**Electric three-finger parallel gripper for lathe loading**

**Who needs it**
- Machine shops that load lathes with a medium six-axis robot and order the gripper from our catalogue.
- They change between bar stock, castings and rings several times a week and want no jaw change for it.

**What it must do**
- Centre and hold round parts from 60 to 225 mm outside diameter, and rings by bores from 140 to 270 mm.
- Grip with 500 N at each finger, the same at every diameter, and keep the fingers parallel.
- Carry 7.5 kg by friction on oily steel.
- Open fully within 1 s.
- Keep hold of the part through a power cut or an emergency stop.
- Castings often sit a little off centre in the chuck, so one finger may touch first.

**What it must fit**
- Robot flange ISO 9409-1-100-6-M8: six M8 on a 100 mm circle, 63 mm centring recess, 8 mm dowel.
- The robot controller's spare axis: 200 V three-phase, 400 W, with a 24 V output and position feedback.
- At most 580 mm from robot flange to fingertips, 500 mm swept diameter with the fingers open, and 25 kg.
- The mounting must stay tight with gripper and part held level at 3 g.
- One technician must be able to take the gripper off the robot without opening it.

**Surroundings**
- Indoors, with dry chips and an oil film. No washing; IP20 is enough.

**Making and price**
- 120 a year.
- Upper-middle price. Shops pay for reliable loading, but compare us with other catalogues.
- We are a small machine shop that builds automation. There is no money for dies, moulds or patterns, and one fitter assembles each gripper at a bench.

---

**Travel and force before anything else**

From 60 to 225 mm diameter each finger travels 82.5 mm. Three fingers at 500 N and a friction coefficient of 0.1 hold 3 × 500 × 0.1 = 150 N, against 74 N for a 7.5 kg part: a factor of 2. The harder case is the off-centre casting, where one finger touches first and may take the whole drive force. I size the linkage for that too.

Radial slides are the obvious way to keep fingers parallel. But a 500 N load 120 mm below a slide guided over 80 mm gives two reactions of 750 N, and at a friction coefficient of 0.1 they eat 150 N of the grip. Ball rails would run more easily, but either kind lies open to chips. I choose parallel links, which turn on sealed needle bearings. Each finger hangs from two links of 120 mm, 42 mm apart, so it stays upright. The tips rise and fall by 14 mm over the swing, which the robot program must allow for.

**The same force at every diameter**

If connecting rods drove the links, the force would change with their angle. Instead the inner link is a bell crank. Its 60 mm lever stands square to the 120 mm link and ends in a roller, which runs in a flat groove round the central carriage. The roller rises by 60 sin θ while the finger moves by 120 sin θ, so the finger always moves twice as far as the carriage. Three fingers at 500 N need 3 × 500 × 2 / 0.95 = 3,160 N at the carriage.

A ball screw of 20 mm diameter and 5 mm lead lifts the carriage, driven 3:1 by a toothed belt. A 400 W servo gives 1.27 N m, hence 1.27 × 3 × 2π / 0.005 × 0.85 = 4,070 N. A self-locking trapezoidal screw would hold the part without a brake, but at about 40 % efficiency it asks the motor for 3,160 × 0.005 / (2π × 3 × 0.4) = 2.1 N m. So I keep the ball screw and order the motor with a 1.3 N m power-off brake. With friction neglected, the grip turns the motor back with 3,000 × 0.005 / (2π × 3) = 0.8 N m. Every grip ends on the brake before the robot lifts.

A motor in line with the screw would be simplest. But it is 144 mm long, and even if it replaced housing and lid completely, the hand would measure 525 − 55 + 144 = 614 mm, above the 580 allowed. It therefore hangs beside the screw, 112 mm off the axis, and the belt runs in a flat housing above.

**When one finger takes it all**

The amplifier stays limited to rated torque, so a finger blocked alone sees about 2,000 N, taken here 35 mm above its tip. At the first bolt hole in its foot that gives 2,000 × 108 / 756 mm³ = 286 MPa; 7075 yields at 503. The inner lower pivot is loaded most at the widest opening, with 8.4 kN against 12.4 kN static for its two needle bearings; the outer one takes 7.3 kN. The roller takes 4 kN of its 8.4 kN.

Fingers, carriers, crank and link plates, nut sleeve, drive plate and hub are therefore 7075; the rest of the frame is 6061, to save mass. Pivot pins are hardened and ground bearing steel. At 120 a year without tooling money, the frame and linkage are milled, round pieces are turned, and covers, washers and the motor plate are laser-cut.

**A frame that closes round the carriage**

A drum under the housing holds two angular-contact bearings for the screw; a hub hangs below it. One finger unit, the thumb, is 45 mm wide and hangs on a post bolted to the housing. The other two are 25 mm wide, on C-shaped brackets under the hub. The thumb needs its own pins, ties, axle, spacers and carrier, and I accept those extra part numbers.

A base plate ties the post and both brackets together below and holds the two 12 mm guide rods. The rods stop the carriage from turning: at most 3.8 N m over 170 mm is only 22 N on each. What they suffer from in an even grip is misalignment, so only the rods locate the base plate. The fitter runs the carriage from end to end, then reams each bracket arm together with the plate and drives in an 8 mm dowel. I estimate that one blocked finger pulls 3.8 kN there, where two M6 screws hold about 2.4 kN by friction. Brackets and plate stay together as a set.

Rubber rings end the stroke, leaving 49.3 mm for the carriage and 98.6 mm for each finger.

**Getting it on and off the robot**

A steel adapter stays on the robot. The hand's coupling enters it, and six M12 cone-point screws, turned from the side, draw the lid up. The adapter's dowel stands 15° beside one of them, to clear it. I reckon on 8 kN of pull each at 25 N m, hence 6 × 8 × 35 / 25 = 67 kN at the 35 N m they are tightened to. On a ring of 80 by 118 mm the joint opens at 67 kN × 21.5 mm = 1,440 N m. Three screws at 25 N m would let it open at 24 kN × 21.5 mm = 516, which is enough for 3 g but not for a finger blocked alone. At 3 g the part gives 7.5 × 29.4 × 0.455 = 100 N m, and a 20 kg hand with its centre 0.2 m out gives 118. An M8 hole in the lid takes a lifting eye; the cone-point screw behind it is loosened before the eye goes in and tightened after it comes out.

**Wiring**

The controller's power and encoder cables plug into M12 receptacles on a bare aluminium block. From there, cables run through a junction box to the motor. No wire crosses a moving joint. On the board the 200 V phases have their own header, and the power cables' earth cores end on a screw in the box, not in a plug.

**Building and servicing**

The drum with its hub goes under the housing, then bearings, cap and carriage with its screw. Post, loose base plate and brackets follow, then the linkages, and the rods last of all the guides. Motor, box, lid, cables and fingers complete it. The needle bearings are greased for life; the ball nut has a nipple, reached beside the rear finger.

**Check against the brief**

The model that follows lacks the toothed pads, the brake on the ball screw, and the wipers and guard against chips that I ask for below; all of them hold up its release.

- Outside grip: met, 54 to 250 mm between the finger faces for parts of 60 to 225.
- Bore grip: met. The lips enter a 121 mm bore, and the faces behind them reach 307 mm, for 140 to 270. The same fingers grip both ways, so size calls for no jaw change; the pads' marks still might.
- 500 N per finger, equal at all diameters: met, with 4,070 N available for 3,160. Force is set by motor current, so each hand is calibrated.
- Parallel fingers: met by the equal links, 42 mm apart at both ends.
- 7.5 kg: met at a factor of 2 with the robot at rest, missed in a hard emergency stop. That factor is also the whole reserve for acceleration: along the fingers a part slips at about 2 g, gravity included. An emergency stop may reach the 3 g set for the mounting, so the gripping faces need toothed pads with a friction coefficient of 2 × 7.5 × 29.4 / 1,500 = 0.29 on oily steel. Still to be worked out are the tooth form, which has to be tested, the pads' seats on the faces and the 9 mm lips, and whether shops accept the marks they may leave on finished parts.
- One finger touching first: met for an occasional blocked grip, not shown for frequent ones. The linkage takes the 2,000 N, and the adapter joint stays shut even if casting and robot arm both stand firm: 2,000 × 0.455 = 910 N m, and 20 × 9.8 × 0.2 = 39 from the hand's own weight when held level, against 1,440. With three screws at 25 N m it would open at 516 / 0.455 = 1,130 N. A hand made 35 mm longer by its new brake brings 2,000 × 0.49 = 980 and 20 × 9.8 × 0.235 = 46, which the six screws hold too. As castings often sit off centre, buyers must still be asked whether their robot arms can give way; if not, fingers, hub and ball nut have to be worked out for fatigue.
- Opening: 49.3 mm at 83 mm/s takes 0.6 s; the ramps are to be tested.
- Power cut and emergency stop: missed. Once closed, the motor's brake keeps up the fingers' force, but it holds through the belt, so a torn belt would let the part go. The brake must move from the motor to the ball screw, with 3 × 1.3 = 3.9 N m; it has room only above the pulley, in a taller housing, and I reckon that it makes the hand 35 mm longer. Its type, its seat and its wiring are still to be worked out.
- Flange: met, with six M8 on 100 mm, a 63 mm spigot and an 8 mm dowel.
- Supply: the motor suits 200 V and 400 W; buyers must confirm that the robot's backup battery also feeds the encoder's turn counter and its 24 V output can open the larger brake.
- Length: 525 mm at the lowest point of the swing, but about 560 of the 580 allowed with the brake on the ball screw; to be checked once that brake is chosen.
- Swept diameter: met, 439 mm of 500 fully open.
- Mass: about 20 kg when I add up the groups, without new brake, taller housing, pads, wipers and guard; to be weighed with them against 25.
- Mounting at 3 g: about 220 N m, and 29.4 × (7.5 × 0.49 + 20 × 0.235) = 246 on the longer hand, against 1,440; the screws' pull is to be tested.
- Removal without opening: met, as the six cone-point screws and both cable plugs are outside.
- IP20: met, since live parts are enclosed; the mechanism itself is open.
- Chips and oil film: not shown. Pivots and rollers are sealed, but guide rods and groove are bare, and the ball screw is open from below; wipers and a guard for them have to be worked out.
- Tooling: met, no dies or moulds.
- Volume: machining and fitting hours for 120 a year are still to be added up.
- Price: not costed; to be compared with other catalogues before release.

The weak spots come from the finger blocked alone. I estimate 230 MPa in the hub's lug. 6061 would yield at 240, so the hub is 7075 too, which gives 503 / 230 = 2.2. The carriage tilts and loads the ball nut with an estimated 12 kN of its 23 kN static rating, so this may happen now and then, not in every cycle. The control therefore meets the part slowly, at a fifth of the grip, and the robot arm must give way before the force rises. The roller's 0.2 mm play in its groove also becomes 0.4 mm at the finger.

design.py (build123d, millimetres) builds the pieces and their assembly, and ends with product, the parts list, where each made piece names the folder of its shop programs. Its other words: bodies: what moves as one, the first standing still; joins: how the copies of a body hold; joints: a tree, each at 0 in the pose drawn; stops: copies that meet at the end of a range; loops: pins that close a linkage; couples: gears, screws, belts and cables; cables: drawn only; order: each copy with the way it comes from, and how far; show: about six seconds of the product at work; stands: false if it is held, hung or bolted down; mounted: what a wall, door or bench holds; part_of: the larger machine; yearly: how many are made in a year; spec: the ratings, loads, sizes and flows of such a product; drives: what moves each axis; tools: tool points with their payload; unit: two parts of one bought reducer or screw; tolerances: datums, sizes and fits that matter, by piece. Part 1 of 3:

FILE: design.py
"""Three-finger servo hand for a robot's tool flange.

One servo motor turns a ball screw through a toothed belt. The nut lifts a grooved carriage, the groove swings
three bell cranks, and each crank, with a second link beside it, moves one finger and keeps it upright.
"""

import math
from collections import defaultdict
from typing import NamedTuple

from build123d import *


def polar(radius, angle):
    return radius * math.cos(math.radians(angle)), radius * math.sin(math.radians(angle))


def turned(point, angle):
    c, s = polar(1, angle)
    return (point[0] * c - point[1] * s, point[0] * s + point[1] * c, *point[2:])


def circle_of(radius, count, start=0):
    return [polar(radius, start + 360 * k / count) for k in range(count)]


# ---- Shop standards
PITCH = {2: 0.4, 3: 0.5, 4: 0.7, 5: 0.8, 6: 1, 8: 1.25, 10: 1.5, 12: 1.75}
CLEARANCE = {2: 2.4, 3: 3.4, 4: 4.5, 5: 5.5, 6: 6.6, 8: 9, 10: 11}
CAP_HEAD = {2: (3.8, 1.5), 3: (5.5, 2.5), 4: (7, 3), 5: (8.5, 4), 6: (10, 5), 8: (13, 6), 10: (16, 8)}  # ISO 4762: head, key
BUTTON_HEAD = {3: (5.7, 1.65, 2), 4: (7.6, 2.2, 2.5), 5: (9.5, 2.75, 3), 6: (10.5, 3.3, 4)}  # ISO 7380: head, height, key
LEAD_IN, RING_EDGE = 0.5, 0.3
DRILL_POINT = 0.3  # of its diameter, at 118 degrees
SLIP = 0.04  # off a spigot or shaft that slides into an H7 bore
TIGHT = 0.04  # between a pressed ring, bush or cup and its seat
DOWEL_GRIP = 0.02  # off the reamer, in the piece that keeps a dowel
DOWEL_DEPTH, DOWEL_RUN = 9, 1  # in the piece that slips onto a pair of dowels: one hole, and one slot that is so much longer than wide
THREAD_RELIEF = 4  # an end screw's thread begins so far inside its pin or shaft, which gives the screw length to stretch
INSIDE_R = 4.5  # milled inside corners
POCKET_R = 6.5

# ---- Heights, from the robot's flange down
FLANGE_Z = 520
ADAPTER_H, LID_T, HOUSING_H, DRUM_H, HUB_H = 35, 15, 40, 60, 30
ADAPTER_Z = FLANGE_Z - ADAPTER_H
LID_Z = ADAPTER_Z - LID_T
HOUSING_Z = LID_Z - HOUSING_H
DRUM_Z = HOUSING_Z - DRUM_H
HUB_Z = DRUM_Z - HUB_H
BASE_Z, BASE_H = 198, 25
BASE_TOP = BASE_Z + BASE_H

# ---- Linkage; the thumb is the wide unit on +x
THUMB, FINGERS = 0, (120, 240)
UNITS = (THUMB, *FINGERS)
FINGER_W, THUMB_W = 25, 45
PIVOT_R, PIVOT_GAP, PIVOT_Z = 92, 42, 285
LINK_L, LEVER_L, LEAN = 120, 60, 17
PLATE_T, CRANK_W, LINK_W = 10, 30, 25
LEVER_END_R, CRANK_THROAT_R, CRANK_THROAT_DROP = 11, 16, 29
LOW_TIE, MID_TIE, LEVER_TIE, TIE_D = 96, 35, 30, 10  # each from the upper pivot
TIE_SPOT = (11, 3)
PIN_D, PIN_FIT, PIN_SEAT, PIN_SPOT = 12, 0.01, 5, (14, 1)  # ground to g5, in blind H7 seats
NEEDLE_D, NEEDLE_L, CUP_SPACER = 16, 14, (13, 15.8)  # HK1214-2RS, sealed and greased for life
NEEDLE_PROUD = NEEDLE_L - FINGER_W / 2  # a finger's two cups meet in the middle; their sealed ends stand out and centre the thrust washers
WASHER_D, SMALL_WASHER_D, WASHER_T, WASHER_BORE, END_PLAY = 35, 24, 2, NEEDLE_D + 0.3, 0.2
GREASE_HOLE, GREASE_RINGS = 2.5, ((14, 10, 0), (11, 10, 18))  # radius, count, first angle
UPPER_PIVOTS = [(PIVOT_R, PIVOT_Z), (PIVOT_R + PIVOT_GAP, PIVOT_Z)]
LOW_R, LOW_Z = PIVOT_R + polar(LINK_L, LEAN)[1], PIVOT_Z - polar(LINK_L, LEAN)[0]
ROLLER_R, ROLLER_Z = PIVOT_R - polar(LEVER_L, LEAN)[0], PIVOT_Z - polar(LEVER_L, LEAN)[1]
ROLLER_D, ROLLER_W, ROLLER_HUB_D, AXLE_D = 30, 15, 20, 10  # NATR10
AXLE_HEAD, AXLE_TAIL, AXLE_THREAD, AXLE_SOCKET, ROLLER_SPACER = (16, 3), 16, 14, (4, 4), (10.2, 16)
AXLE_SHANK, AXLE_WASHER, AXLE_NUT = AXLE_D - 0.02, (10.5, 28, 4), (16, 8.4, 11.4)  # nut: flats, hexagon, with its locking ring

# ---- Carriers and fingers
CARRIER_X, CARRIER_Y, CARRIER_NOSE_R = (-17, 70), (-18, 14), 14  # from the inner lower pivot
FINGER_BOLTS, FINGER_DOWELS, FINGER_DOWEL_D = (19, 59), (-10, 30), 6
GRIP_FACE = -23
FINGER_L, FINGER_DEPTH, FOOT_T, FINGER_R = 152, 30, 18, 3.5
VEE_AT, VEE_W, VEE_DEPTH = 35, 36, 6
LIP_H, LIP_OUT, RELIEF_TOP, RELIEF_DEPTH = 9, 2, 51, 2

# ---- Post and brackets, in radius and height
BOSS_R, NOSE = 21, (155, PIVOT_Z)
THROAT_R, ARM_ROOT = 118, 140
POST_BLOCK, POST_BLOCK_W, POST_BLOCK_H = (87, 136), 40, 37
COLUMN, COLUMN_W, COLUMN_Z, COLUMN_EDGE_R, COLUMN_RUN_OUT = (94, 127), 34, 311, 4, 2
COLUMN_ROUNDS = (COLUMN_Z + 9, HOUSING_Z - POST_BLOCK_H - 7)  # the rounding runs out before the shoulders
POST_TOE, POST_TOE_H, POST_CHIN = 60, 22, (274, 257)
POST_SCREWS, POST_DOWELS = [(124, -11), (124, 11)], [(97, -11), (97, 11)]
TOE_SCREW = (80, 0)
LUG_R, LUG_T, LUG_W, LUG_CHAMFER = 74, 12, 23, 4
LUG_ROOT_R = 25  # blends each lug's sides into the hub's foot
LAP_R, LAP_T, BRACKET_STEP_Z, BRACKET_WAIST, BRACKET_WALL = 44.5, 10, 323, (150, 248), (76, 303)
LAP_SCREWS, LAP_DOWELS, ARM_DOWEL_D, ARM_DOWEL_DEPTH = [(50, 0), (61, 0)], [(55.5, -7), (55.5, 7)], 4, 7
ARM_R, ARM_Z, ARM_T = 19, 202, 11
ARM_SCREWS, DRIVER_HOLE = [(26, 0), (39, 0)], 8  # the driver reaches the lap screws through the arm
BASE_DOWEL, BASE_DOWEL_D, BASE_DOWEL_PILOT = LAP_SCREWS[0], 8, 7  # takes the arm's pull into the base plate; until it is reamed, its pilot hole lets the driver through

# ---- Guides and carriage
ROD_D, ROD_X, ROD_Y, ROD_SEAT = 12, 8, 85, 6  # bought ground to h6, in H7 seats
RODS = [(ROD_X, -ROD_Y), (ROD_X, ROD_Y)]
SLEEVE_D, SLEEVE_H, SLEEVE_SPIGOT, SLEEVE_BORE, SLEEVE_FLANGE_T = 23, 76, 19, 13, 6
SLEEVE_FLOAT = 0.4  # off the spigot: each sleeve lines up on its rod before it is tightened
OVAL_R, OVAL_END_R, OVAL_PITCH, OVAL_BLANK = 12.5, 6, 32, 45
OVAL_SCREWS = [(-OVAL_PITCH / 2, 0), (OVAL_PITCH / 2, 0)]
BUSH_D, BUSH_L = 15, 20  # ISO 2795
TRACK_BORE, TRACK_D, TRACK_T, TRACK_GAP = 60, 85, 4.75, ROLLER_D + 0.2  # WS81112
DRIVE_T, DRIVE_FLAT, DRIVE_CORNERS, WING_T, WING_STEP, WING_ROOT = 8, 45, (37, 28), 4, 71, 54  # corners: the thumb's and the fingers'
NECK_D, NECK_FLAT, NECK_SPIGOT, NECK_BORE, NECK_FLANGE_T, NUT_RECESS = 58, 19, (26, 5), 22, 8, 1
NECK_RELIEF, NECK_RELIEF_W = 15.5, 29  # the rollers come nearest at mid-stroke
NUT_D, NUT_L, NUT_FLANGE, NUT_CIRCLE, NUT_SPOT = 34, 51, (57, 11), 22.5, (9.5, 5.5)  # SFI2005
NIPPLE_ANGLE, NIPPLE_M, NIPPLE_THREAD, NIPPLE_HEX = 150, 6, 6, (7, 3)  # DIN 3405 D1 in the nut's oil hole; the gun comes in beside the rear finger
LONG_SCREWS, SHORT_SCREWS = circle_of(NUT_CIRCLE, 3, 60), circle_of(NUT_CIRCLE, 3)
NECK_Z = ROLLER_Z - TRACK_GAP / 2
DRIVE_Z = NECK_Z - TRACK_T - DRIVE_T
NECK_H = TRACK_GAP + TRACK_T + NECK_FLANGE_T
NUT_Z = NECK_Z + NECK_H - NUT_RECESS
BUFFER_T = 6  # a rubber ring round the screw's axis at each end of the stroke
STROKE = [BASE_TOP + BUFFER_T - DRIVE_Z, HUB_Z - BUFFER_T - NECK_Z - NECK_H]
BASE_R, BASE_WING_T, BASE_WING_R, BASE_EAR, BASE_FLAT, BASE_ROOT_R = 57, 12, 11, (89, 20), 49, 10
SLOT_R, SLOT_PLAY, SLOT_CORNER = 36, 2, 5.5  # the cranks pass here when the hand closes
# Only the two rods locate the base plate. It is screwed last, through clearance holes, to three pads (the toe and both arms), so their heights can only tilt it.
# Each arm is then reamed together with it and dowelled where it has come to lie.
BASE_FLOAT, ROD_BORE = 0.4, ROD_D + SLIP  # beside each arm; round each rod
WING_Z = BASE_TOP - BASE_WING_T
ROD_PROUD = 0.2  # the washer seats on the rod's end, clear of the base plate, so the rod's length fixes no height
ROD_Z = WING_Z - ROD_PROUD
ROD_L = HOUSING_Z + ROD_SEAT - ROD_Z
ROD_WASHER = (6.4, 18, 1.6)  # ISO 7093

# ---- Ball screw, its bearings and the belt stage
SCREW_D, LEAD, SCREW_Z = 20, 5, 276
BEARING_BORE, BEARING_D, BEARING_W, BEARING_SPLIT, BEARING_SHOULDER = 15, 35, 11, 22.5, 30  # 7202
DRUM_PILOT = (56, 3)
BEARING_TOP = HOUSING_Z
BEARING_Z = BEARING_TOP - 2 * BEARING_W
CAP_D, CAP_T, CAP_SCREWS = 54, 4, circle_of(22.5, 4, 45)
CAP_GAP, CAP_SLIP = 0.5, 0.1  # the flange stays clear of the drum, so the spigot clamps the outer rings
CAP_SPIGOT = DRUM_PILOT[1] + CAP_GAP
SPACER_BORE, SPACER_D, SPACER_T, LOCKNUT_D, LOCKNUT_T = 15.1, 21, 5, 25, 8.5  # KMK2
PULLEY_Z, PULLEY_W, PULLEY_BORE, KEY = 444, 20, 12, (4, 14, 2.5)  # DIN 6885: width, length, depth in the shaft
BELT_PITCH, BELT_W, BELT_T, BELT_LINE, TOOTH_R = 5, 15, 1.7, 0.57, 1.5  # HTD 5M
SMALL_TEETH, LARGE_TEETH = 16, 48
SMALL_R, LARGE_R = (teeth * BELT_PITCH / math.tau - BELT_LINE for teeth in (SMALL_TEETH, LARGE_TEETH))
PINION_HUB, PINION_FLANGE = (30, 12), 1.5
END_WASHER = (5.5, 18, 2)  # ISO 7094
END_HOLE = (5.3, 15)  # M5, in the ball screw's end: diameter of the relief, whole depth

# ---- Drum and hub
DRUM_D, DRUM_BORE, DRUM_WEB, DRUM_POCKET = 146, 112, 27, (29, 55, 20)
DRUM_FLAT = 68  # clears the motor's flange
LEAD_WAY_H = 32  # a second flat, under the housing, leaves the motor's leads 11 mm behind the front rod
DRUM_SCREWS, DRUM_DOWEL, DRUM_DOWEL_D = circle_of(63, 6, 30), (63, 0), 6
HUB_D, HUB_FLANGE_T, HUB_NECK_D, HUB_FOOT_D, HUB_BORE, HUB_PILOT, HUB_SLIP = 136, 6, 78, 82, 62, (104, 3), 0.1
HUB_MOUTH = (66, 5)  # takes the grease nipple at the top of the stroke
HUB_SCREWS, HUB_DOWEL, HUB_DOWEL_D = circle_of(62, 6, 30), (62, 0), 5

# ---- Motor: 60 mm frame, 50 mm pilot, M5 on a 70 mm circle
MOTOR_AT = (64, -92)
MOTOR_ANGLE = math.degrees(math.atan2(MOTOR_AT[1], MOTOR_AT[0]))
MOTOR_W, MOTOR_L, MOTOR_CAP_L, MOTOR_FLANGE_T, MOTOR_CORNER_R, MOTOR_GROOVE_R = 60, 144, 30, 7, 7, 5.5
MOTOR_PILOT, MOTOR_SCREWS, MOTOR_SHAFT = (50, 3), circle_of(35, 4, 45), (14, 30, 1)  # shaft: diameter, length, flats
MOTOR_PLATE_T, BELT_TAKE_UP, PINION_HOLE = 6, 4, 36
MOTOR_Z = HOUSING_Z - MOTOR_PLATE_T
MOTOR_PLATE_SHAPE = [(31, -124, 3), (110, -124, 12), (110, -40, 5), (67, -40, 8), (16, -78, 8), (16, -104, 6), (31, -110, 3)]
TENSION_SCREWS = [(100, -106), (100, -51), (70, -52), (25, -92)]
POWER_PLUG, POWER_PLUG_AT = (18, 36, 12, 14), (10, -80)  # width, length, height, gland; on the motor's front
ENCODER_PLUG, ENCODER_PLUG_AT = (16, 16, 10, 6), (-4, -131)
PLUG_SCREW_INSET, PLUG_EAR_T = 2.5, 5
FRAME_SCREW_AT, FRAME_SPOT = (5, -37), (10, 1)  # the frame's earth terminal, on the motor's right side

# ---- Housing, lid and adapter
FRONT_Y, RIGHT_X, WALL_R, CORNER_R, WALL_T = -125, 110, 79, 15, 7
FLOOR_T, THIN_FLOOR_T = 14, 8
LEFT_CORNER = (-4, FRONT_Y + 6, 6)
RIGHT_CORNER = (RIGHT_X - CORNER_R, FRONT_Y + CORNER_R, CORNER_R)
EAR_X, EAR_W, EAR_R, EAR_ROOT_R, ROD_BOSS_R = 144, 52, 6, 12, 11
BOX_SCREWS, BOX_EAR_R, BOX_EAR_ROOT = [(-100, 2), (-100, -16)], 10, (-80, -41, -10)
SCREW_BOSS_R, LOBE_CIRCLE, LOBE_R, LOBE_SPREAD, CAVITY_R = 9, 62, 10, 13, 7
CORNER_SCREW, SIDE_SCREWS, UNDER_SCREW = (98, -113), [(99, -52), (96, -20)], (-2, -114)
REAR_SCREW_CIRCLE, REAR_SCREW_ANGLES = 71, (60, 120, 180)
LID_SCREWS = [CORNER_SCREW, *SIDE_SCREWS, *(polar(REAR_SCREW_CIRCLE, a) for a in REAR_SCREW_ANGLES)]
LID_DOWELS, LID_DOWEL_D = [(98, -36), (84, 0)], 6  # the second stands in a boss of the wall
CAVITY_CORNERS = [(-11, -95), (18, -111), (78, -111), (96, -93), (96, -71), (81, -24)]
WINDOW_X, WINDOW_H = (14, 34), 20  # for the belt gauge
LID_LEFT, LID_EAR, LID_NOTCH, LID_BORE = -42, (107, 0, 8), (-50, -73, -8), 80
REBATE_AT, REBATE_T = (52, -68), 4
LID_POCKET = [(14, -114, 7), (86, -114, 7), (88, -36, 7), (62, -36, 7), (40, -58, 7), (14, -62, 7)]
LID_POCKET_T = 6
EYE_HOLE = (101, -4)  # M8, for a lifting eye
ADAPTER_D, FLANGE_D, FLANGE_LIP = 118, 125, 4
FLANGE_SPIGOT, FLANGE_CIRCLE, FLANGE_DOWEL_D = (63, 5), 50, 8  # ISO 9409-1-100-6-M8
FLANGE_SCREWS, FLANGE_DOWEL = circle_of(FLANGE_CIRCLE, 6, 30), (FLANGE_CIRCLE, 0)
FLANGE_SPOT, ADAPTER_WEB, ADAPTER_HOLE = (14, 22), 6, 52  # the flange screws' heads bear on the adapter's steel
ADAPTER_SCREW_ANGLES, ADAPTER_SCREW_Z = (0, 60, 120, 180, 240, 300), ADAPTER_Z + 17
CONE_M, CONE_L, CONE_TIP, CONE_KEY = 12, 20, 3, (6, 7)  # ISO 4027; key: flats, depth
CONE_DRAW, CONE_PILOT = 0.3, (4, 6)  # each seat lies so much lower than its screw, which bears on its upper flank
COUPLING_D, COUPLING_TOP, COUPLING_ROOF = LID_BORE - SLIP, LID_T + 26, 3  # from the lid's underside
COUPLING_FLANGE_D, COUPLING_PLAY, COUPLING_BORES, COUPLING_STEP = 106, 1, (68, 60), 23
COUPLING_CIRCLE = 47
COUPLING_SCREWS, ADAPTER_DOWEL = circle_of(COUPLING_CIRCLE, 3, 60), polar(COUPLING_CIRCLE, 105)  # the dowel stands between an adapter screw and a flange screw's head

# ---- Belt cover, connector bracket and block
COVER_T, COVER_X, COVER_Z, COVER_TAB = 3, (-46, 52), (444, 481), (-10, 420)
COVER_LID_SCREWS, COVER_WALL_SCREWS = [(-32, 475), (-19, 475)], [(42, 462), (42, 449)]
BRACKET_T, BRACKET_BEND_R, RAMP_ANGLE, RAMP_L, BRACKET_FRONT = 3, 3, 25, 27, -32
BRACKET_Z = ADAPTER_Z - REBATE_T
BRACKET_BEND_X, BRACKET_GAP = LID_LEFT - 2, 2
BRACKET_SCREWS = [(-25, -106), (-25, -80), (4, -93)]
BLOCK_Y, BLOCK_W, BLOCK_L, BLOCK_H = -94, 48, 24, 30
BLOCK_SCREWS, BLOCK_LOCK_AT = [(17, -19.5), (17, 19.5)], 16  # from the block's rear face
PORT_D, PORT_PITCH, PORT_DROP, PORT_NUT, PORT_NOSE = 12, 1, 16, (15, 3), 9  # M12 x 1 receptacles, put in from behind
PORT_HEX, PORT_BACK = (15, 8), (14, 7, 10)  # the back is moulded onto the cable: diameter, length, and the diameter at its boot's end
PORT_HOLE, PORT_POCKET = 12.2, (18, 20.5)
PORTS_Y = {"Encoder": -10, "Power": 10}

# ---- Junction box
BOX_AT, BOX_W, BOX_L, BOX_H, BOX_CHAMFER = (-106, -52), 64, 75, 68, (5, 30)  # chamfer: width, angle from upright
BOX_Z = HOUSING_Z - BOX_H
BOX_POCKET, BOX_POCKET_AT, BOX_POCKET_R = (51, 61, 56), (2.5, 38.5), 8.5
BOX_COVER_T, BOX_COVER_SCREWS = 2, [(x, y) for x in (-10, 15) for y in (4, 72)]
ENTRY_Z, ENTRY_D, ENTRY_H, ENTRY_T, ENTRY_SLOT = 30, 64, 58, 3, (44, 10)  # a finished cable's plugs (21 x 8 at most) and lug pass the slots
ENTRY_SCREWS = [(x, z) for x in (-19, 19) for z in (-19, 19)]
BOX_SLOT, SEAL_SIZE, SEAL_T, SEAL_RECESS, SEAL_PLAY = (40, 10), (50, 29), 6, 4.8, 0.3
SEAL_GRIP = 1  # off each hole: the squeezed rubber is the cables' strain relief
SEAL_SLIT = 0.4  # from each hole to the edge, to lay its cable in; the squeeze shuts it
ROW_Z, ROBOT_X, MOTOR_X = 7, -12, 2
POWER_D, SIGNAL_D = 8, 5.5  # power: six cores that lay up to 6 mm, a screen and a sheath
CORE_D, BRAKE_CORE_D, SIGNAL_CORE_D, SHEATH_END = 2, 1.4, 1, 11  # 0.75, 0.34 and 0.14 mm2; the sheath ends so far behind the box's front
SEAL_HOLES = [(x, z, d) for x in (ROBOT_X, MOTOR_X) for z, d in ((-ROW_Z, POWER_D), (ROW_Z, SIGNAL_D))]
EARTH_AT, EARTH_WALL = (12, ENTRY_Z - ROW_Z), BOX_POCKET_AT[1] + BOX_POCKET[1] / 2  # on the rear wall, in line with a slot for the driver
OUTER_EARTH_AT = (-21, 62)  # on the front, for the robot's bonding strap
EARTH_WASHER, BOND_WASHER = (4.3, 8, 0.5), (6.4, 11, 0.7)  # DIN 6798: the teeth cut through the anodising
COVER_WASHER, PLATE_WASHER = (3.2, 6, 0.4), (5.3, 10, 0.6)  # DIN 6798
EARTH_LUG, LUG_BARREL, LUG_ANGLES = (4.3, 8, 0.8), (3.3, 7, 12), (180, 225)  # DIN 46234; barrel: diameter, from, to
BOARD_SIZE, BOARD_R, BOARD_T, BOARD_HOLE, STANDOFF_H, STANDOFF_THREAD = (48, 58), 6, 1.6, 3.2, 6, 4
BOARD_SCREWS = [(x, y) for x in (-19, 19) for y in (-24, 24)]
BOARD_Z = BOX_Z + BOX_POCKET[2] - STANDOFF_H
SOCKET_COLUMNS = {"robot": 10, "motor": -2}  # on the board, which hangs parts down


class Socket(NamedTuple):
    """One kind of header, with its poles from pin 1, which lies toward the cable entry."""
    row: float
    size: tuple  # width, length, height, mated height
    pitch: float
    hole: float
    off_centre: float
    poles: tuple

    def pin(self, column, pole):
        return column - self.off_centre, self.row + (self.poles.index(pole) - (len(self.poles) - 1) / 2) * self.pitch


# The phases have a header of their own: 5.4 mm of bare board between them, 6 mm to the 24 V and 4.5 mm to earthed metal.
SOCKETS = {"Power": Socket(16, (8, 21, 14, 20), 7.92, 1.8, 0, ("U", "V", "W")),  # Hirose DF63
           "Brake": Socket(-1.5, (5.8, 7.4, 7, 9.8), 2.5, 1, 0.55, ("BRAKE+", "BRAKE-")),  # JST XH
           "Signal": Socket(-15, (5.8, 17.4, 7, 9.8), 2.5, 0.95, 0.55, ("+5V", "0V", "SD+", "SD-", "BAT+", "PE"))}  # JST XH
KEY_PEG, KEY_PEG_HOLE = (3.25, -1.5), 1.6  # the power header's peg, from its pin 1

UP, DOWN, FRONT, BACK, LEFT, RIGHT = (0, 0, 1), (0, 0, -1), (0, -1, 0), (0, 1, 0), (-1, 0, 0), (1, 0, 0)
ON_BASE = (Align.CENTER, Align.CENTER, Align.MIN)
HANGING = (Align.CENTER, Align.CENTER, Align.MAX)


def width_of(unit):
    return THUMB_W if unit == THUMB else FINGER_W


def span(width):
    """The distance between the two plates that straddle a carrier of this width."""
    return width + 2 * (WASHER_T + END_PLAY)


# ---- Sketches and features that many pieces share
def wrapped(circles):
    """The outline drawn anticlockwise round circles (x, y, r); a negative r is an inside corner, 0 a sharp one."""
    runs = []
    for (x1, y1, r1), (x2, y2, r2) in zip(circles, circles[1:] + circles[:1]):
        way = math.atan2(y2 - y1, x2 - x1) - math.acos(max(-1, min(1, (r1 - r2) / math.hypot(x2 - x1, y2 - y1))))
        runs.append(((x1 + r1 * math.cos(way), y1 + r1 * math.sin(way)), (x2 + r2 * math.cos(way), y2 + r2 * math.sin(way)), way))
    with BuildSketch() as sketch:
        with BuildLine():
            for (x, y, r), (_, arrive, way_in), (leave, end, way_out) in zip(circles, runs[-1:] + runs, runs):
                if math.dist(arrive, leave) > 1e-6:
                    middle = way_in + math.copysign((way_out - way_in) * math.copysign(1, r) % math.tau, r) / 2
                    ThreePointArc(arrive, (x + r * math.cos(middle), y + r * math.sin(middle)), leave)
                if math.dist(leave, end) > 1e-6:
                    Line(leave, end)
        make_face()
    return sketch.sketch


def rounded(corners):
    """An anticlockwise polygon of corners (x, y, r), each rounded with its own radius."""
    circles = []
    for before, (x, y, r), after in zip(corners[-1:] + corners, corners, corners[1:] + corners[:1]):
        a, b = (Vector(x, y) - Vector(*before[:2])).normalized(), (Vector(*after[:2]) - Vector(x, y)).normalized()
        centre = Vector(x, y) + (b - a) * (r / abs(a.cross(b).Z))
        circles.append((centre.X, centre.Y, math.copysign(r, a.cross(b).Z)))
    return wrapped(circles)


def both_sides(rear, between=()):
    """An outline's rear half, followed by its mirror image in front."""
    return [*rear, *between, *((x, -y, r) for x, y, r in reversed(rear))]


def rectangle(x, y, r=0):
    return rounded([(x[0], y[0], r), (x[1], y[0], r), (x[1], y[1], r), (x[0], y[1], r)])


def half_section(corners):
    """Half of a turned section on the XZ plane, from corners (radius, z) or (radius, z, chamfer)."""
    points = []
    for before, corner, after in zip(corners[-1:] + corners, corners, corners[1:] + corners[:1]):
        here = Vector(*corner[:2])
        points += [here + (Vector(*other[:2]) - here).normalized() * corner[2] for other in (before, after)] if len(corner) > 2 else [here]
    with BuildSketch(Plane.XZ) as sketch:
        with BuildLine():
            Polyline(*points, close=True)
        make_face()
    return sketch.sketch


def layer(sketch, z0, z1, mode=Mode.ADD):
    extrude(Pos(0, 0, z0) * sketch, amount=z1 - z0, dir=UP, mode=mode)


def level(points, z):
    return [(x, y, z) for x, y in points]


class HoleRow(NamedTuple):
    """Holes of one kind and size; way points out of their mouths."""
    kind: str
    d: float
    depth: float
    through: bool
    mouths: list
    way: tuple
    pitch: float = 0


def sink(row, wall):
    """Cuts a row of holes, whose wall is given as (radius, depth) from the mouth inward; the floor is flat unless the wall ends on the axis."""
    floor = [(0, -wall[-1][1])] if wall[-1][0] else []
    cutter = Solid.revolve(half_section([(0, 0), *((r, -depth) for r, depth in wall), *floor]).face(), 360, Axis.Z)
    with Locations(*(Plane(mouth, z_dir=row.way) for mouth in row.mouths)):
        add(cutter, mode=Mode.SUBTRACT)


def drilled(mouths, way, d, depth):
    sink(HoleRow("drill", d, depth, True, mouths, way), [(d / 2, 0), (d / 2, depth)])


def counterbored(mouths, way, d, depth):
    sink(HoleRow("counterbore", d, depth, False, mouths, way), [(d / 2, 0), (d / 2, depth)])


def tapped(mouths, way, m, depth, through=False, pitch=None):
    """depth: the wall of a through hole, or how far the screw goes into a blind one."""
    pitch = pitch or PITCH[m]
    if not through:
        depth = math.ceil(2 * depth + 3 * pitch) / 2
    core = [] if through else [((m - pitch) / 2, depth), ((m - pitch) / 2, depth + 2 * pitch)]
    sink(HoleRow("tap", m, depth, through, mouths, way, pitch), [(m / 2, 0), (m / 2, depth), *core])


def reamed(mouths, way, d, depth, through=False):
    pilot = [] if through else [(d / 2 - 0.1, depth), (d / 2 - 0.1, depth + 1)]
    sink(HoleRow("ream", d, depth, through, mouths, way), [(d / 2 + LEAD_IN, 0), (d / 2, LEAD_IN), (d / 2, depth), *pilot])


def dowel_seats(slot, hole, way, d, depth=DOWEL_DEPTH):
    """For a pair of dowels: the reamed hole locates the piece, and the slot, which points at it, only clocks it."""
    reamed([hole], way, d, depth)
    with BuildPart() as cutter:
        with BuildSketch():
            SlotCenterToCenter(DOWEL_RUN, d + SLIP)
        extrude(amount=depth)
        with BuildSketch():
            SlotCenterToCenter(DOWEL_RUN, d + SLIP + 2 * LEAD_IN)
        extrude(amount=LEAD_IN, taper=45)
    with Locations(Plane(slot, x_dir=Vector(hole) - Vector(slot), z_dir=-Vector(way))):
        add(cutter.part, mode=Mode.SUBTRACT)


def bored(mouths, way, d, depth, through=False):
    """An H7 seat with a flat floor, or right through with a lead-in at both ends."""
    far = [(d / 2, depth - LEAD_IN), (d / 2 + LEAD_IN, depth)] if through else [(d / 2, depth)]
    sink(HoleRow("bore", d, depth, through, mouths, way), [(d / 2 + LEAD_IN, 0), (d / 2, LEAD_IN), *far])


def cone_seats(mouths, way, d, pilot, depth):
    """A 90 degree countersink, d across, on a blind pilot hole."""
    sink(HoleRow("cone", d, depth, False, mouths, way), [(d / 2, 0), (pilot / 2, (d - pilot) / 2), (pilot / 2, depth), (0, depth + DRILL_POINT * pilot)])


def radial(angle):
    return (*polar(1, angle), 0)


# ---- Head of the hand
def make_adapter():
    bore, lip, web = LID_BORE / 2, ADAPTER_H - FLANGE_LIP, ADAPTER_H - ADAPTER_WEB
    register, top = FLANGE_SPIGOT[0] / 2 - SLIP / 2, ADAPTER_H + FLANGE_SPIGOT[1]
    with BuildPart() as part:
        revolve(half_section([
            (bore, 0, LEAD_IN), (ADAPTER_D / 2, 0, LEAD_IN), (ADAPTER_D / 2, lip), (FLANGE_D / 2, lip, LEAD_IN), (FLANGE_D / 2, ADAPTER_H, LEAD_IN),
            (register, ADAPTER_H), (register, top, LEAD_IN), (ADAPTER_HOLE / 2, top), (ADAPTER_HOLE / 2, web, LEAD_IN), (bore, web)]), Axis.Z)
        drilled(level(FLANGE_SCREWS, ADAPTER_H), UP, CLEARANCE[8], ADAPTER_H)
        counterbored(level(FLANGE_SCREWS, 0), DOWN, *FLANGE_SPOT)
        reamed(level([FLANGE_DOWEL], ADAPTER_H), UP, FLANGE_DOWEL_D - DOWEL_GRIP, 9)
        reamed(level([ADAPTER_DOWEL], 0), DOWN, LID_DOWEL_D, 10)
        for angle in ADAPTER_SCREW_ANGLES:
            tapped([(*polar(ADAPTER_D / 2, angle), ADAPTER_SCREW_Z - ADAPTER_Z)], radial(angle), CONE_M, ADAPTER_D / 2 - bore + 1, through=True)
    return part.part


def make_coupling():
    """Stands up through the lid and closes the belt case; the lid is pinched between its flange and the adapter."""
    r, flange, roof, (wide, narrow) = COUPLING_D / 2, COUPLING_FLANGE_D / 2, COUPLING_TOP - COUPLING_ROOF, (d / 2 for d in COUPLING_BORES)
    with BuildPart() as part:
        revolve(half_section([
            (wide, 0, LEAD_IN), (flange, 0, LEAD_IN), (flange, LID_POCKET_T, LEAD_IN), (r, LID_POCKET_T), (r, COUPLING_TOP, 2 * LEAD_IN), (0, COUPLING_TOP),
            (0, roof), (narrow, roof), (narrow, COUPLING_STEP, LEAD_IN), (wide, COUPLING_STEP)]), Axis.Z)
        drilled(level(COUPLING_SCREWS, 0), DOWN, CLEARANCE[5], LID_POCKET_T)
        reamed(level([ADAPTER_DOWEL], 0), DOWN, LID_DOWEL_D, LID_POCKET_T, through=True)
        for angle in ADAPTER_SCREW_ANGLES:
            cone_seats([(*polar(r, angle), ADAPTER_SCREW_Z - CONE_DRAW - LID_Z)], radial(angle), CONE_M, *CONE_PILOT)
    return part.part


def make_lid():
    x, y = REBATE_AT
    with BuildPart() as part:
        layer(wrapped([(LID_LEFT + 4, FRONT_Y + 4, 4), RIGHT_CORNER, LID_EAR, (0, 0, WALL_R), LID_NOTCH]), 0, LID_T)
        layer(rectangle((-RIGHT_X, x), (2 * FRONT_Y, y), POCKET_R), LID_T - REBATE_T, LID_T, Mode.SUBTRACT)
        layer(rounded(LID_POCKET), 0, LID_POCKET_T, Mode.SUBTRACT)
        Cylinder((COUPLING_FLANGE_D + COUPLING_PLAY) / 2, LID_POCKET_T, align=ON_BASE, mode=Mode.SUBTRACT)
        bored([(0, 0, LID_POCKET_T)], DOWN, LID_BORE, LID_T - LID_POCKET_T, through=True)
        tapped(level(COUPLING_SCREWS, LID_POCKET_T), DOWN, 5, LID_T - LID_POCKET_T, through=True)
        reamed(level([ADAPTER_DOWEL], LID_POCKET_T), DOWN, LID_DOWEL_D - DOWEL_GRIP, LID_T - LID_POCKET_T, through=True)
        drilled(level(LID_SCREWS, 0), DOWN, CLEARANCE[8], LID_T)
        dowel_seats(*level(LID_DOWELS, 0), DOWN, LID_DOWEL_D)
        tapped(level([EYE_HOLE], 0), DOWN, 8, LID_T, through=True)
        tapped(level([UNDER_SCREW], 0), DOWN, 8, LID_T - REBATE_T, through=True)
        tapped(level(BRACKET_SCREWS, 0), DOWN, 5, LID_T - REBATE_T, through=True)
        tapped([(x, FRONT_Y, z - LID_Z) for x, z in COVER_LID_SCREWS], FRONT, 4, 7)
    return part.part


def cavity_lobes(angles):
    """The housing's cavity round the drum's screws, with a boss wherever a lid screw follows."""
    circles = []
    for angle in angles:
        circles += [(*polar(LOBE_CIRCLE, angle + way * LOBE_SPREAD), LOBE_R) for way in (-1, 1)]
        if angle + 30 in REAR_SCREW_ANGLES:
            circles.append((*polar(REAR_SCREW_CIRCLE, angle + 30), -SCREW_BOSS_R))
    return circles


def make_housing():
    corner = [(*at, CAVITY_R) for at in CAVITY_CORNERS]
    under, front, side, dowel = [(*at, -SCREW_BOSS_R) for at in (UNDER_SCREW, CORNER_SCREW, SIDE_SCREWS[0], LID_DOWELS[1])]
    with BuildPart() as part:
        layer(wrapped([
            LEFT_CORNER, RIGHT_CORNER, (RIGHT_X + EAR_ROOT_R, -EAR_W / 2 - EAR_ROOT_R, -EAR_ROOT_R),
            *((EAR_X - EAR_R, way * (EAR_W / 2 - EAR_R), EAR_R) for way in (-1, 1)), (*RODS[1], ROD_BOSS_R), (0, 0, WALL_R),
            *((*at, BOX_EAR_R) for at in BOX_SCREWS), BOX_EAR_ROOT, (0, 0, WALL_R)]), 0, FLOOR_T)
        layer(wrapped([LEFT_CORNER, RIGHT_CORNER, (*LID_DOWELS[0], RIGHT_X - LID_DOWELS[0][0]), (*SIDE_SCREWS[1], SCREW_BOSS_R + 1), (0, 0, WALL_R)]), FLOOR_T, HOUSING_H)
        layer(wrapped([corner[0], under, *corner[1:3], front, *corner[3:5], side, corner[5], dowel, *cavity_lobes(range(30, 240, 60))]), FLOOR_T, HOUSING_H, Mode.SUBTRACT)
        layer(wrapped(cavity_lobes(range(30, 360, 60))), THIN_FLOOR_T, FLOOR_T, Mode.SUBTRACT)
        layer(rectangle(WINDOW_X, (FRONT_Y - WALL_T, FRONT_Y + 2 * WALL_T)), HOUSING_H - WINDOW_H, HOUSING_H, Mode.SUBTRACT)
        with BuildSketch():
            with Locations(MOTOR_AT):
                SlotCenterToCenter(BELT_TAKE_UP, PINION_HOLE, rotation=MOTOR_ANGLE)
        extrude(amount=FLOOR_T, mode=Mode.SUBTRACT)
        bored([(0, 0, 0)], DOWN, DRUM_PILOT[0], THIN_FLOOR_T, through=True)
        drilled(level(DRUM_SCREWS, 0), DOWN, CLEARANCE[6], THIN_FLOOR_T)
        reamed(level([DRUM_DOWEL], 0), DOWN, DRUM_DOWEL_D, THIN_FLOOR_T, through=True)
        drilled(level(RODS + BOX_SCREWS, 0), DOWN, CLEARANCE[6], FLOOR_T)
        bored(level(RODS, 0), DOWN, ROD_D, ROD_SEAT)
        drilled(level(POST_SCREWS, 0), DOWN, CLEARANCE[10], FLOOR_T)
        dowel_seats(*level(POST_DOWELS, 0), DOWN, LID_DOWEL_D)
        tapped(level(TENSION_SCREWS, 0), DOWN, 5, 9)
        drilled(level([UNDER_SCREW], 0), DOWN, CLEARANCE[8], HOUSING_H)
        tapped(level(LID_SCREWS, HOUSING_H), UP, 8, 15)
        reamed(level(LID_DOWELS, HOUSING_H), UP, LID_DOWEL_D - DOWEL_GRIP, 8)
        tapped([(x, FRONT_Y, z - HOUSING_Z) for x, z in COVER_WALL_SCREWS], FRONT, 4, WALL_T, through=True)
    return part.part


def make_drum():
    pilot, top, web, seat = DRUM_PILOT[0] / 2 - SLIP / 2, DRUM_H + DRUM_PILOT[1], DRUM_H - DRUM_WEB, BEARING_Z - DRUM_Z
    with BuildPart() as part:
        revolve(half_section([
            (DRUM_BORE / 2, 0, LEAD_IN), (DRUM_D / 2, 0, 1), (DRUM_D / 2, DRUM_H, LEAD_IN), (pilot, DRUM_H), (pilot, top, LEAD_IN),
            (BEARING_D / 2, top, LEAD_IN), (BEARING_D / 2, seat), (BEARING_SHOULDER / 2, seat), (BEARING_SHOULDER / 2, web, LEAD_IN), (DRUM_BORE / 2, web)]), Axis.Z)
        with BuildSketch(Plane.XY.offset(DRUM_H)):
            Circle(DRUM_POCKET[1])
            Circle(DRUM_POCKET[0], mode=Mode.SUBTRACT)
        extrude(amount=-DRUM_POCKET[2], mode=Mode.SUBTRACT)
        layer(Rot(0, 0, MOTOR_ANGLE) * rectangle((DRUM_FLAT, DRUM_D), (-DRUM_D, DRUM_D)), 0, DRUM_H, Mode.SUBTRACT)
        layer(rectangle((-DRUM_D, DRUM_D), (-DRUM_D, -DRUM_FLAT)), DRUM_H - LEAD_WAY_H, DRUM_H, Mode.SUBTRACT)
        tapped(level(DRUM_SCREWS, DRUM_H), UP, 6, 12)
        reamed(level([DRUM_DOWEL], DRUM_H), UP, DRUM_DOWEL_D - DOWEL_GRIP, 9)
        tapped(level(CAP_SCREWS, top), UP, 4, 8)
        tapped(level(HUB_SCREWS, 0), DOWN, 5, 10)
        reamed(level([HUB_DOWEL], 0), DOWN, HUB_DOWEL_D - DOWEL_GRIP, 7)
    return part.part


def make_hub():
    pilot, top, flange, neck = DRUM_BORE / 2 - HUB_SLIP / 2, HUB_H + HUB_PILOT[1], HUB_H - HUB_FLANGE_T, HUB_NECK_D / 2
    root = math.sqrt((HUB_FOOT_D / 2 + LUG_ROOT_R) ** 2 - (LUG_W / 2 + LUG_ROOT_R) ** 2)
    lug = [(root, -LUG_W / 2 - LUG_ROOT_R, -LUG_ROOT_R), (LUG_R + 1, -LUG_W / 2, 0), (LUG_R + 1, LUG_W / 2, 0), (root, LUG_W / 2 + LUG_ROOT_R, -LUG_ROOT_R), (0, 0, HUB_FOOT_D / 2)]
    with BuildPart() as part:
        layer(wrapped([turned(circle, unit) for unit in FINGERS for circle in lug]), 0, LUG_T)
        revolve(half_section([(LUG_R - LUG_CHAMFER, 0), (2 * LUG_R, 0), (2 * LUG_R, LUG_T), (LUG_R, LUG_T), (LUG_R, LUG_CHAMFER)]), Axis.Z, mode=Mode.SUBTRACT)
        revolve(half_section([
            (0, LUG_T), (neck, LUG_T), (neck, flange), (HUB_D / 2, flange), (HUB_D / 2, HUB_H, LEAD_IN), (pilot, HUB_H), (pilot, top, LEAD_IN),
            (HUB_PILOT[0] / 2, top, LEAD_IN), (HUB_PILOT[0] / 2, HUB_H), (0, HUB_H)]), Axis.Z)
        with Locations((0, 0, HUB_H)):
            Hole(HUB_BORE / 2)
        Cylinder(HUB_MOUTH[0] / 2, HUB_MOUTH[1], align=ON_BASE, mode=Mode.SUBTRACT)
        drilled(level(HUB_SCREWS, HUB_H), UP, CLEARANCE[5], HUB_FLANGE_T)
        reamed(level([HUB_DOWEL], HUB_H), UP, HUB_DOWEL_D, HUB_FLANGE_T, through=True)
        tapped(level([turned(at, unit) for unit in FINGERS for at in LAP_SCREWS], 0), DOWN, 6, LUG_T, through=True)
        for unit in FINGERS:
            dowel_seats(*level([turned(at, unit) for at in LAP_DOWELS], 0), DOWN, ARM_DOWEL_D, ARM_DOWEL_DEPTH)
    return part.part


def make_ring(bore, d, t, edge=RING_EDGE):
    with BuildPart() as part:
        revolve(half_section([(r, z, edge) if edge else (r, z) for r, z in ((bore / 2, 0), (d / 2, 0), (d / 2, t), (bore / 2, t))]), Axis.Z)
    return part.part


def make_bearing_cap():
    bore, spigot = BEARING_SHOULDER / 2, BEARING_D / 2 - CAP_SLIP / 2
    with BuildPart() as part:
        revolve(half_section([
            (bore, -CAP_SPIGOT, RING_EDGE), (spigot, -CAP_SPIGOT, RING_EDGE), (spigot, 0), (CAP_D / 2, 0, RING_EDGE), (CAP_D / 2, CAP_T, RING_EDGE), (bore, CAP_T, RING_EDGE)]), Axis.Z)
        drilled(level(CAP_SCREWS, CAP_T), UP, CLEARANCE[4], CAP_T)
    return part.part


def make_bearing_spacer():
    return make_ring(SPACER_BORE, SPACER_D, SPACER_T)


# ---- Frame that carries the fingers; x is the radius and y the height, from the inner upper pivot
def from_pivot(corners):
    return [(r - PIVOT_R, z - PIVOT_Z, radius) for r, z, radius in corners]


def edge_of(points, z):
    return [(r - PIVOT_R, z - PIVOT_Z, -t) for r, t in points]


def needle_seats(width):
    """Two pivots, each bored in one pass for its two cups; the wide thumb has a spacer between them."""
    bored([(0, 0, width / 2), (PIVOT_GAP, 0, width / 2)], UP, NEEDLE_D - TIGHT, width, through=True)


def make_post():
    block, boss, top = HOUSING_Z - POST_BLOCK_H, PIVOT_R - BOSS_R, PIVOT_Z + BOSS_R
    toe = BASE_TOP + POST_TOE_H
    with BuildPart() as part:
        layer(rounded(from_pivot([
            (POST_TOE, BASE_TOP, 1), (ARM_ROOT, BASE_TOP, 10), (ARM_ROOT, POST_CHIN[1], 10), (NOSE[0], POST_CHIN[0], 5), (*NOSE, 5),
            (COLUMN[1], NOSE[1] + NOSE[0] - COLUMN[1], 8), (COLUMN[1], block, INSIDE_R), (POST_BLOCK[1], block, 1), (POST_BLOCK[1], HOUSING_Z, 1),
            (POST_BLOCK[0], HOUSING_Z, 1), (POST_BLOCK[0], block, 1), (COLUMN[0], block, INSIDE_R), (COLUMN[0], top, INSIDE_R), (boss, top, 18),
            (boss, PIVOT_Z - BOSS_R, BOSS_R), (THROAT_R, PIVOT_Z - BOSS_R, 8), (THROAT_R, toe, 8), (POST_TOE, toe, 6)])), -THUMB_W / 2, THUMB_W / 2)
        for width, heights in ((POST_BLOCK_W, (block, HOUSING_Z + 1)), (COLUMN_W, (COLUMN_Z, block))):
            for side in (-1, 1):
                layer(rectangle((-PIVOT_R, PIVOT_R), [z - PIVOT_Z for z in heights]), side * width / 2, side * THUMB_W, Mode.SUBTRACT)
        for radius, way in zip(COLUMN, (-1, 1)):
            for side in (0, 180):
                with Locations(Pos(radius + way * COLUMN_RUN_OUT - PIVOT_R, COLUMN_ROUNDS[0] - PIVOT_Z) * Rot(0, side, 0) * Pos(0, 0, COLUMN_W / 2)):
                    add(edge_rounding(COLUMN_ROUNDS[1] - COLUMN_ROUNDS[0]), mode=Mode.SUBTRACT)
        needle_seats(THUMB_W)
        tapped(edge_of(POST_SCREWS, HOUSING_Z), BACK, 10, 16)
        reamed(edge_of(POST_DOWELS, HOUSING_Z), BACK, LID_DOWEL_D - DOWEL_GRIP, 8)
        tapped(edge_of([TOE_SCREW], BASE_TOP), FRONT, 8, 13)
    return part.part


def edge_rounding(length):
    """What a corner-rounding cutter takes as it runs along y, beside an edge at z = 0."""
    reach = COLUMN_RUN_OUT + COLUMN_EDGE_R
    with BuildPart() as part:
        with BuildSketch(Plane.XZ) as cutter:
            Rectangle(reach, COLUMN_EDGE_R, align=(Align.MIN, Align.MAX))
            with Locations((reach, -COLUMN_EDGE_R)):
                Circle(COLUMN_EDGE_R, mode=Mode.SUBTRACT)
        revolve(cutter.sketch, Axis.Z)
        revolve(Pos(0, length) * cutter.sketch, Axis((0, length, 0), UP))
        for half in (cutter.sketch, Rot(0, 0, 180) * cutter.sketch):
            extrude(half, amount=length, dir=BACK)
    return part.part


def make_finger_bracket():
    boss, top, lap, arm = PIVOT_R - BOSS_R, HUB_Z + LUG_T, HUB_Z - LAP_T, ARM_Z + ARM_T
    with BuildPart() as part:
        layer(rounded(from_pivot([
            (ARM_R, ARM_Z, 1), (ARM_ROOT - 4, ARM_Z, 20), (*BRACKET_WAIST, 30), (*NOSE, 6), (NOSE[0] + NOSE[1] - top, top, 10),
            (LUG_R + 1, top, 1), (LUG_R + 1, HUB_Z, INSIDE_R), (LAP_R, HUB_Z, 1), (LAP_R, lap, 1), (BRACKET_WALL[0], lap, INSIDE_R), (*BRACKET_WALL, 10),
            (boss, PIVOT_Z + BOSS_R / 3, BOSS_R), (boss, PIVOT_Z - BOSS_R, BOSS_R), (THROAT_R, PIVOT_Z - BOSS_R, 8), (THROAT_R, BRACKET_WAIST[1] - 4, 10), (boss - 3, arm, 35), (ARM_R, arm, 1)])), -FINGER_W / 2, FINGER_W / 2)
        for side in (-1, 1):
            layer(rectangle((-PIVOT_R, PIVOT_R), (BRACKET_STEP_Z - PIVOT_Z, PIVOT_R)), side * LUG_W / 2, side * FINGER_W, Mode.SUBTRACT)
        needle_seats(FINGER_W)
        drilled(edge_of(LAP_SCREWS, HUB_Z), BACK, CLEARANCE[6], LAP_T)
        reamed(edge_of(LAP_DOWELS, HUB_Z), BACK, ARM_DOWEL_D - DOWEL_GRIP, LAP_T, through=True)
        drilled(edge_of(ARM_SCREWS, ARM_Z), FRONT, CLEARANCE[6], ARM_T)
        drilled(edge_of(LAP_SCREWS[1:], ARM_Z), FRONT, DRIVER_HOLE, ARM_T + 1)
        reamed(edge_of([BASE_DOWEL], ARM_Z), FRONT, BASE_DOWEL_D - DOWEL_GRIP, ARM_T, through=True)
    return part.part


def make_base_plate():
    wings, slot = BASE_H - BASE_WING_T, ARM_Z + ARM_T - BASE_Z
    right, left = ((x, math.sqrt((BASE_R + BASE_ROOT_R) ** 2 - x ** 2), -BASE_ROOT_R) for x in (ROD_X + way * (BASE_WING_R + BASE_ROOT_R) for way in (1, -1)))
    with BuildPart() as part:
        Cylinder(BASE_R, wings, align=ON_BASE)
        layer(wrapped([(0, 0, BASE_R), *both_sides([right, (ROD_X, ROD_Y, BASE_WING_R), left], between=[(0, 0, BASE_R)])]), wings, BASE_H)
        for unit in UNITS:
            inner = BASE_EAR[1] if unit == THUMB else FINGER_W / 2 + BASE_FLOAT
            outer = span(width_of(unit)) / 2 + PLATE_T + SLOT_PLAY
            for across in ((inner, outer), (-outer, -inner)):
                layer(Rot(0, 0, unit) * rectangle((SLOT_R, 2 * BASE_R), across, SLOT_CORNER), 0, BASE_H, Mode.SUBTRACT)
            if unit == THUMB:
                layer(rectangle((BASE_FLAT, 2 * BASE_R), (-outer, outer)), 0, wings, Mode.SUBTRACT)
            else:
                layer(Rot(0, 0, unit) * rectangle((SLOT_R, 2 * BASE_R), (-inner - SLOT_CORNER, inner + SLOT_CORNER)), 0, slot, Mode.SUBTRACT)
                layer(Rot(0, 0, unit) * rectangle((ARM_R - SLOT_CORNER, 2 * BASE_R), (-inner, inner), SLOT_CORNER), 0, slot, Mode.SUBTRACT)
        layer(rounded([(SLOT_R, -BASE_EAR[1], 0), (BASE_EAR[0], -BASE_EAR[1], BASE_ROOT_R), (*BASE_EAR, BASE_ROOT_R), (SLOT_R, BASE_EAR[1], 0)]), wings, BASE_H)
        bored(level(RODS, wings), DOWN, ROD_BORE, BASE_WING_T, through=True)
        drilled(level([TOE_SCREW], BASE_H), UP, CLEARANCE[8], BASE_WING_T)
        tapped(level([turned(at, unit) for unit in FINGERS for at in ARM_SCREWS], slot), DOWN, 6, BASE_H - slot, through=True)
        reamed(level([turned(BASE_DOWEL, unit) for unit in FINGERS], slot), DOWN, BASE_DOWEL_D - DOWEL_GRIP, BASE_H - slot, through=True)
    return part.part

# ---- Carriage and guides
def make_nut_sleeve():
    spigot, pilot, flange = NECK_SPIGOT[0] / 2 - SLIP / 2, TRACK_BORE / 2 + TIGHT / 2, TRACK_GAP + TRACK_T
    recess = NUT_FLANGE[0] / 2
    with BuildPart() as part:
        revolve(half_section([
            (NECK_BORE / 2, -NECK_SPIGOT[1]), (spigot, -NECK_SPIGOT[1], LEAD_IN), (spigot, 0), (NECK_D / 2, 0), (NECK_D / 2, TRACK_GAP), (pilot, TRACK_GAP, LEAD_IN),
            (pilot, flange), (TRACK_D / 2, flange, LEAD_IN), (TRACK_D / 2, NECK_H, LEAD_IN), (recess, NECK_H, RING_EDGE), (recess, NECK_H - NUT_RECESS),
            (NECK_BORE / 2, NECK_H - NUT_RECESS, LEAD_IN)]), Axis.Z)
        for unit in UNITS:
            layer(Rot(0, 0, unit) * rectangle((NECK_FLAT, NECK_D), (-NECK_D / 2, NECK_D / 2)), 0, TRACK_GAP, Mode.SUBTRACT)
            layer(Rot(0, 0, unit) * rectangle((NECK_RELIEF, NECK_D), (-NECK_RELIEF_W / 2, NECK_RELIEF_W / 2), POCKET_R), 0, TRACK_GAP, Mode.SUBTRACT)
        drilled(level(LONG_SCREWS, 0), DOWN, CLEARANCE[5], NECK_H - NUT_RECESS)
        tapped(level(SHORT_SCREWS, NECK_H - NUT_RECESS), UP, 5, NECK_H - NUT_RECESS - TRACK_GAP, through=True)
    return part.part


def make_drive_plate():
    right, left = ((ROD_X + way * OVAL_PITCH / 2, ROD_Y, OVAL_END_R) for way in (1, -1))
    rear = [(DRIVE_FLAT - POCKET_R, DRIVE_CORNERS[0] - POCKET_R, POCKET_R), (right[0] + OVAL_END_R + POCKET_R, WING_ROOT, -POCKET_R), right, (ROD_X, ROD_Y, OVAL_R), left,
            turned((DRIVE_FLAT + POCKET_R, POCKET_R - DRIVE_CORNERS[1], -POCKET_R), FINGERS[0]), turned((DRIVE_FLAT - POCKET_R, DRIVE_CORNERS[1] - POCKET_R, POCKET_R), FINGERS[0])]
    pilot, top = TRACK_BORE / 2 + TIGHT / 2, DRIVE_T + TRACK_T
    with BuildPart() as part:
        layer(wrapped(both_sides(rear)), 0, DRIVE_T)
        revolve(half_section([(0, DRIVE_T), (pilot, DRIVE_T), (pilot, top, LEAD_IN), (0, top)]), Axis.Z)
        for ends in ((WING_STEP, 2 * ROD_Y), (-2 * ROD_Y, -WING_STEP)):
            layer(rectangle((-ROD_Y, ROD_Y), ends), WING_T, DRIVE_T, Mode.SUBTRACT)
        bored([(0, 0, top)], UP, NECK_SPIGOT[0], top, through=True)
        bored(level(RODS, WING_T), UP, SLEEVE_SPIGOT, WING_T, through=True)
        drilled(level([(x + dx, y) for x, y in RODS for dx, _ in OVAL_SCREWS], WING_T), UP, CLEARANCE[5], WING_T)
        tapped(level(LONG_SCREWS, top), UP, 5, top, through=True)
    return part.part


def make_guide_sleeve():
    spigot, seat, blank = SLEEVE_SPIGOT / 2 - SLEEVE_FLOAT / 2, BUSH_D / 2, OVAL_BLANK / 2
    with BuildPart() as part:
        revolve(half_section([
            (seat, -WING_T, LEAD_IN), (spigot, -WING_T, LEAD_IN), (spigot, 0), (blank, 0), (blank, SLEEVE_FLANGE_T), (SLEEVE_D / 2, SLEEVE_FLANGE_T),
            (SLEEVE_D / 2, SLEEVE_H, LEAD_IN), (seat, SLEEVE_H, LEAD_IN), (seat, SLEEVE_H - BUSH_L), (SLEEVE_BORE / 2, SLEEVE_H - BUSH_L),
            (SLEEVE_BORE / 2, BUSH_L - WING_T), (seat, BUSH_L - WING_T)]), Axis.Z)
        with BuildSketch():
            Circle(blank + 1)
            add(wrapped([(*OVAL_SCREWS[0], OVAL_END_R), (0, 0, OVAL_R), (*OVAL_SCREWS[1], OVAL_END_R), (0, 0, OVAL_R)]), mode=Mode.SUBTRACT)
        extrude(amount=SLEEVE_FLANGE_T, mode=Mode.SUBTRACT)
        tapped(level(OVAL_SCREWS, 0), DOWN, 5, SLEEVE_FLANGE_T, through=True)
    return part.part


def make_stud(d, length, m, engaged, relief=0):
    """A round bar along z from 0, tapped at both ends; each thread may begin behind a relief."""
    with BuildPart() as part:
        revolve(half_section([(0, 0), (d / 2, 0, LEAD_IN), (d / 2, length, LEAD_IN), (0, length)]), Axis.Z)
        for z, way in ((length, UP), (0, DOWN)):
            tapped([(0, 0, z)], way, m, relief + engaged)
            if relief:
                counterbored([(0, 0, z)], way, CLEARANCE[m], relief)
    return part.part


def make_guide_rod():
    return make_stud(ROD_D, ROD_L, 6, 10.5)


def make_buffer():
    return make_ring(HUB_MOUTH[0], HUB_FOOT_D, BUFFER_T, edge=0)


# ---- Linkage; a plate's inner face is z = 0 and its upper pivot the origin
def pivot_seats():
    ends = [(0, 0), (0, -LINK_L)]
    drilled(level(ends, 0), DOWN, CLEARANCE[6], PLATE_T)
    bored(level(ends, 0), DOWN, PIN_D, PIN_SEAT)
    counterbored(level(ends, PLATE_T), UP, *PIN_SPOT)


def make_crank_plate():
    """The plate on the side of the axle's nut."""
    r = CRANK_W / 2
    with BuildPart() as part:
        layer(wrapped([(0, 0, r), (-LEVER_L, 0, LEVER_END_R), (-r - CRANK_THROAT_R, -CRANK_THROAT_DROP, -CRANK_THROAT_R), (0, -LINK_L, r)]), 0, PLATE_T)
        pivot_seats()
        drilled([(0, -LOW_TIE, 0), (0, -MID_TIE, 0), (-LEVER_TIE, 0, 0)], DOWN, CLEARANCE[5], PLATE_T)
        counterbored([(-LEVER_TIE, 0, PLATE_T)], UP, *TIE_SPOT)
        reamed([(-LEVER_L, 0, 0)], DOWN, AXLE_D, PLATE_T, through=True)
    return part.part


def make_mirrored_crank_plate():
    with BuildPart() as part:
        add(make_crank_plate())
        mirror(about=Plane.YZ, mode=Mode.REPLACE)
    return part.part


def make_link_plate():
    with BuildPart() as part:
        with BuildSketch():
            with Locations((0, -LINK_L / 2)):
                SlotCenterToCenter(LINK_L, LINK_W, rotation=90)
        extrude(amount=PLATE_T)
        pivot_seats()
        drilled([(0, -LOW_TIE, 0)], DOWN, CLEARANCE[5], PLATE_T)
    return part.part


def make_pivot_pin(width=FINGER_W):
    return make_stud(PIN_D - PIN_FIT, span(width) + 2 * PIN_SEAT, 6, 8, THREAD_RELIEF)


def make_thumb_pin():
    return make_pivot_pin(THUMB_W)


def make_thumb_cup_spacer():
    return make_ring(*CUP_SPACER, THUMB_W - FINGER_W)


def make_tie(width=FINGER_W):
    return make_stud(TIE_D, span(width), 5, 10)


def make_thumb_tie():
    return make_tie(THUMB_W)


def make_thrust_washer(d=WASHER_D, rings=GREASE_RINGS):
    with BuildPart() as part:
        with BuildSketch():
            Circle(d / 2)
            Circle(WASHER_BORE / 2, mode=Mode.SUBTRACT)
            for radius, count, start in rings:
                with PolarLocations(radius, count, start):
                    Circle(GREASE_HOLE / 2, mode=Mode.SUBTRACT)
        extrude(amount=WASHER_T)
    return part.part


def make_small_thrust_washer():
    return make_thrust_washer(SMALL_WASHER_D, ())


def axle_length(width):
    return span(width) + 2 * PLATE_T + AXLE_TAIL


def make_roller_axle(width=FINGER_W):
    """The head bears on z = 0; the socket in the threaded end holds the axle while its nut is tightened."""
    r, end = AXLE_SHANK / 2, axle_length(width)
    with BuildPart() as part:
        revolve(half_section([(0, -AXLE_HEAD[1]), (AXLE_HEAD[0] / 2, -AXLE_HEAD[1], LEAD_IN), (AXLE_HEAD[0] / 2, 0), (r, 0), (r, end, 1), (0, end)]), Axis.Z)
        with BuildSketch(Plane.XY.offset(end)):
            RegularPolygon(AXLE_SOCKET[0] / 2, 6, major_radius=False)
        extrude(amount=-AXLE_SOCKET[1], mode=Mode.SUBTRACT)
        with Locations((0, 0, end)):
            Cylinder(AXLE_SOCKET[0] / 2, AXLE_SOCKET[1] + 1.5, align=HANGING, mode=Mode.SUBTRACT)
    return part.part


def make_thumb_axle():
    return make_roller_axle(THUMB_W)


def make_roller_spacer(width=FINGER_W):
    return make_ring(*ROLLER_SPACER, (span(width) - ROLLER_W) / 2)
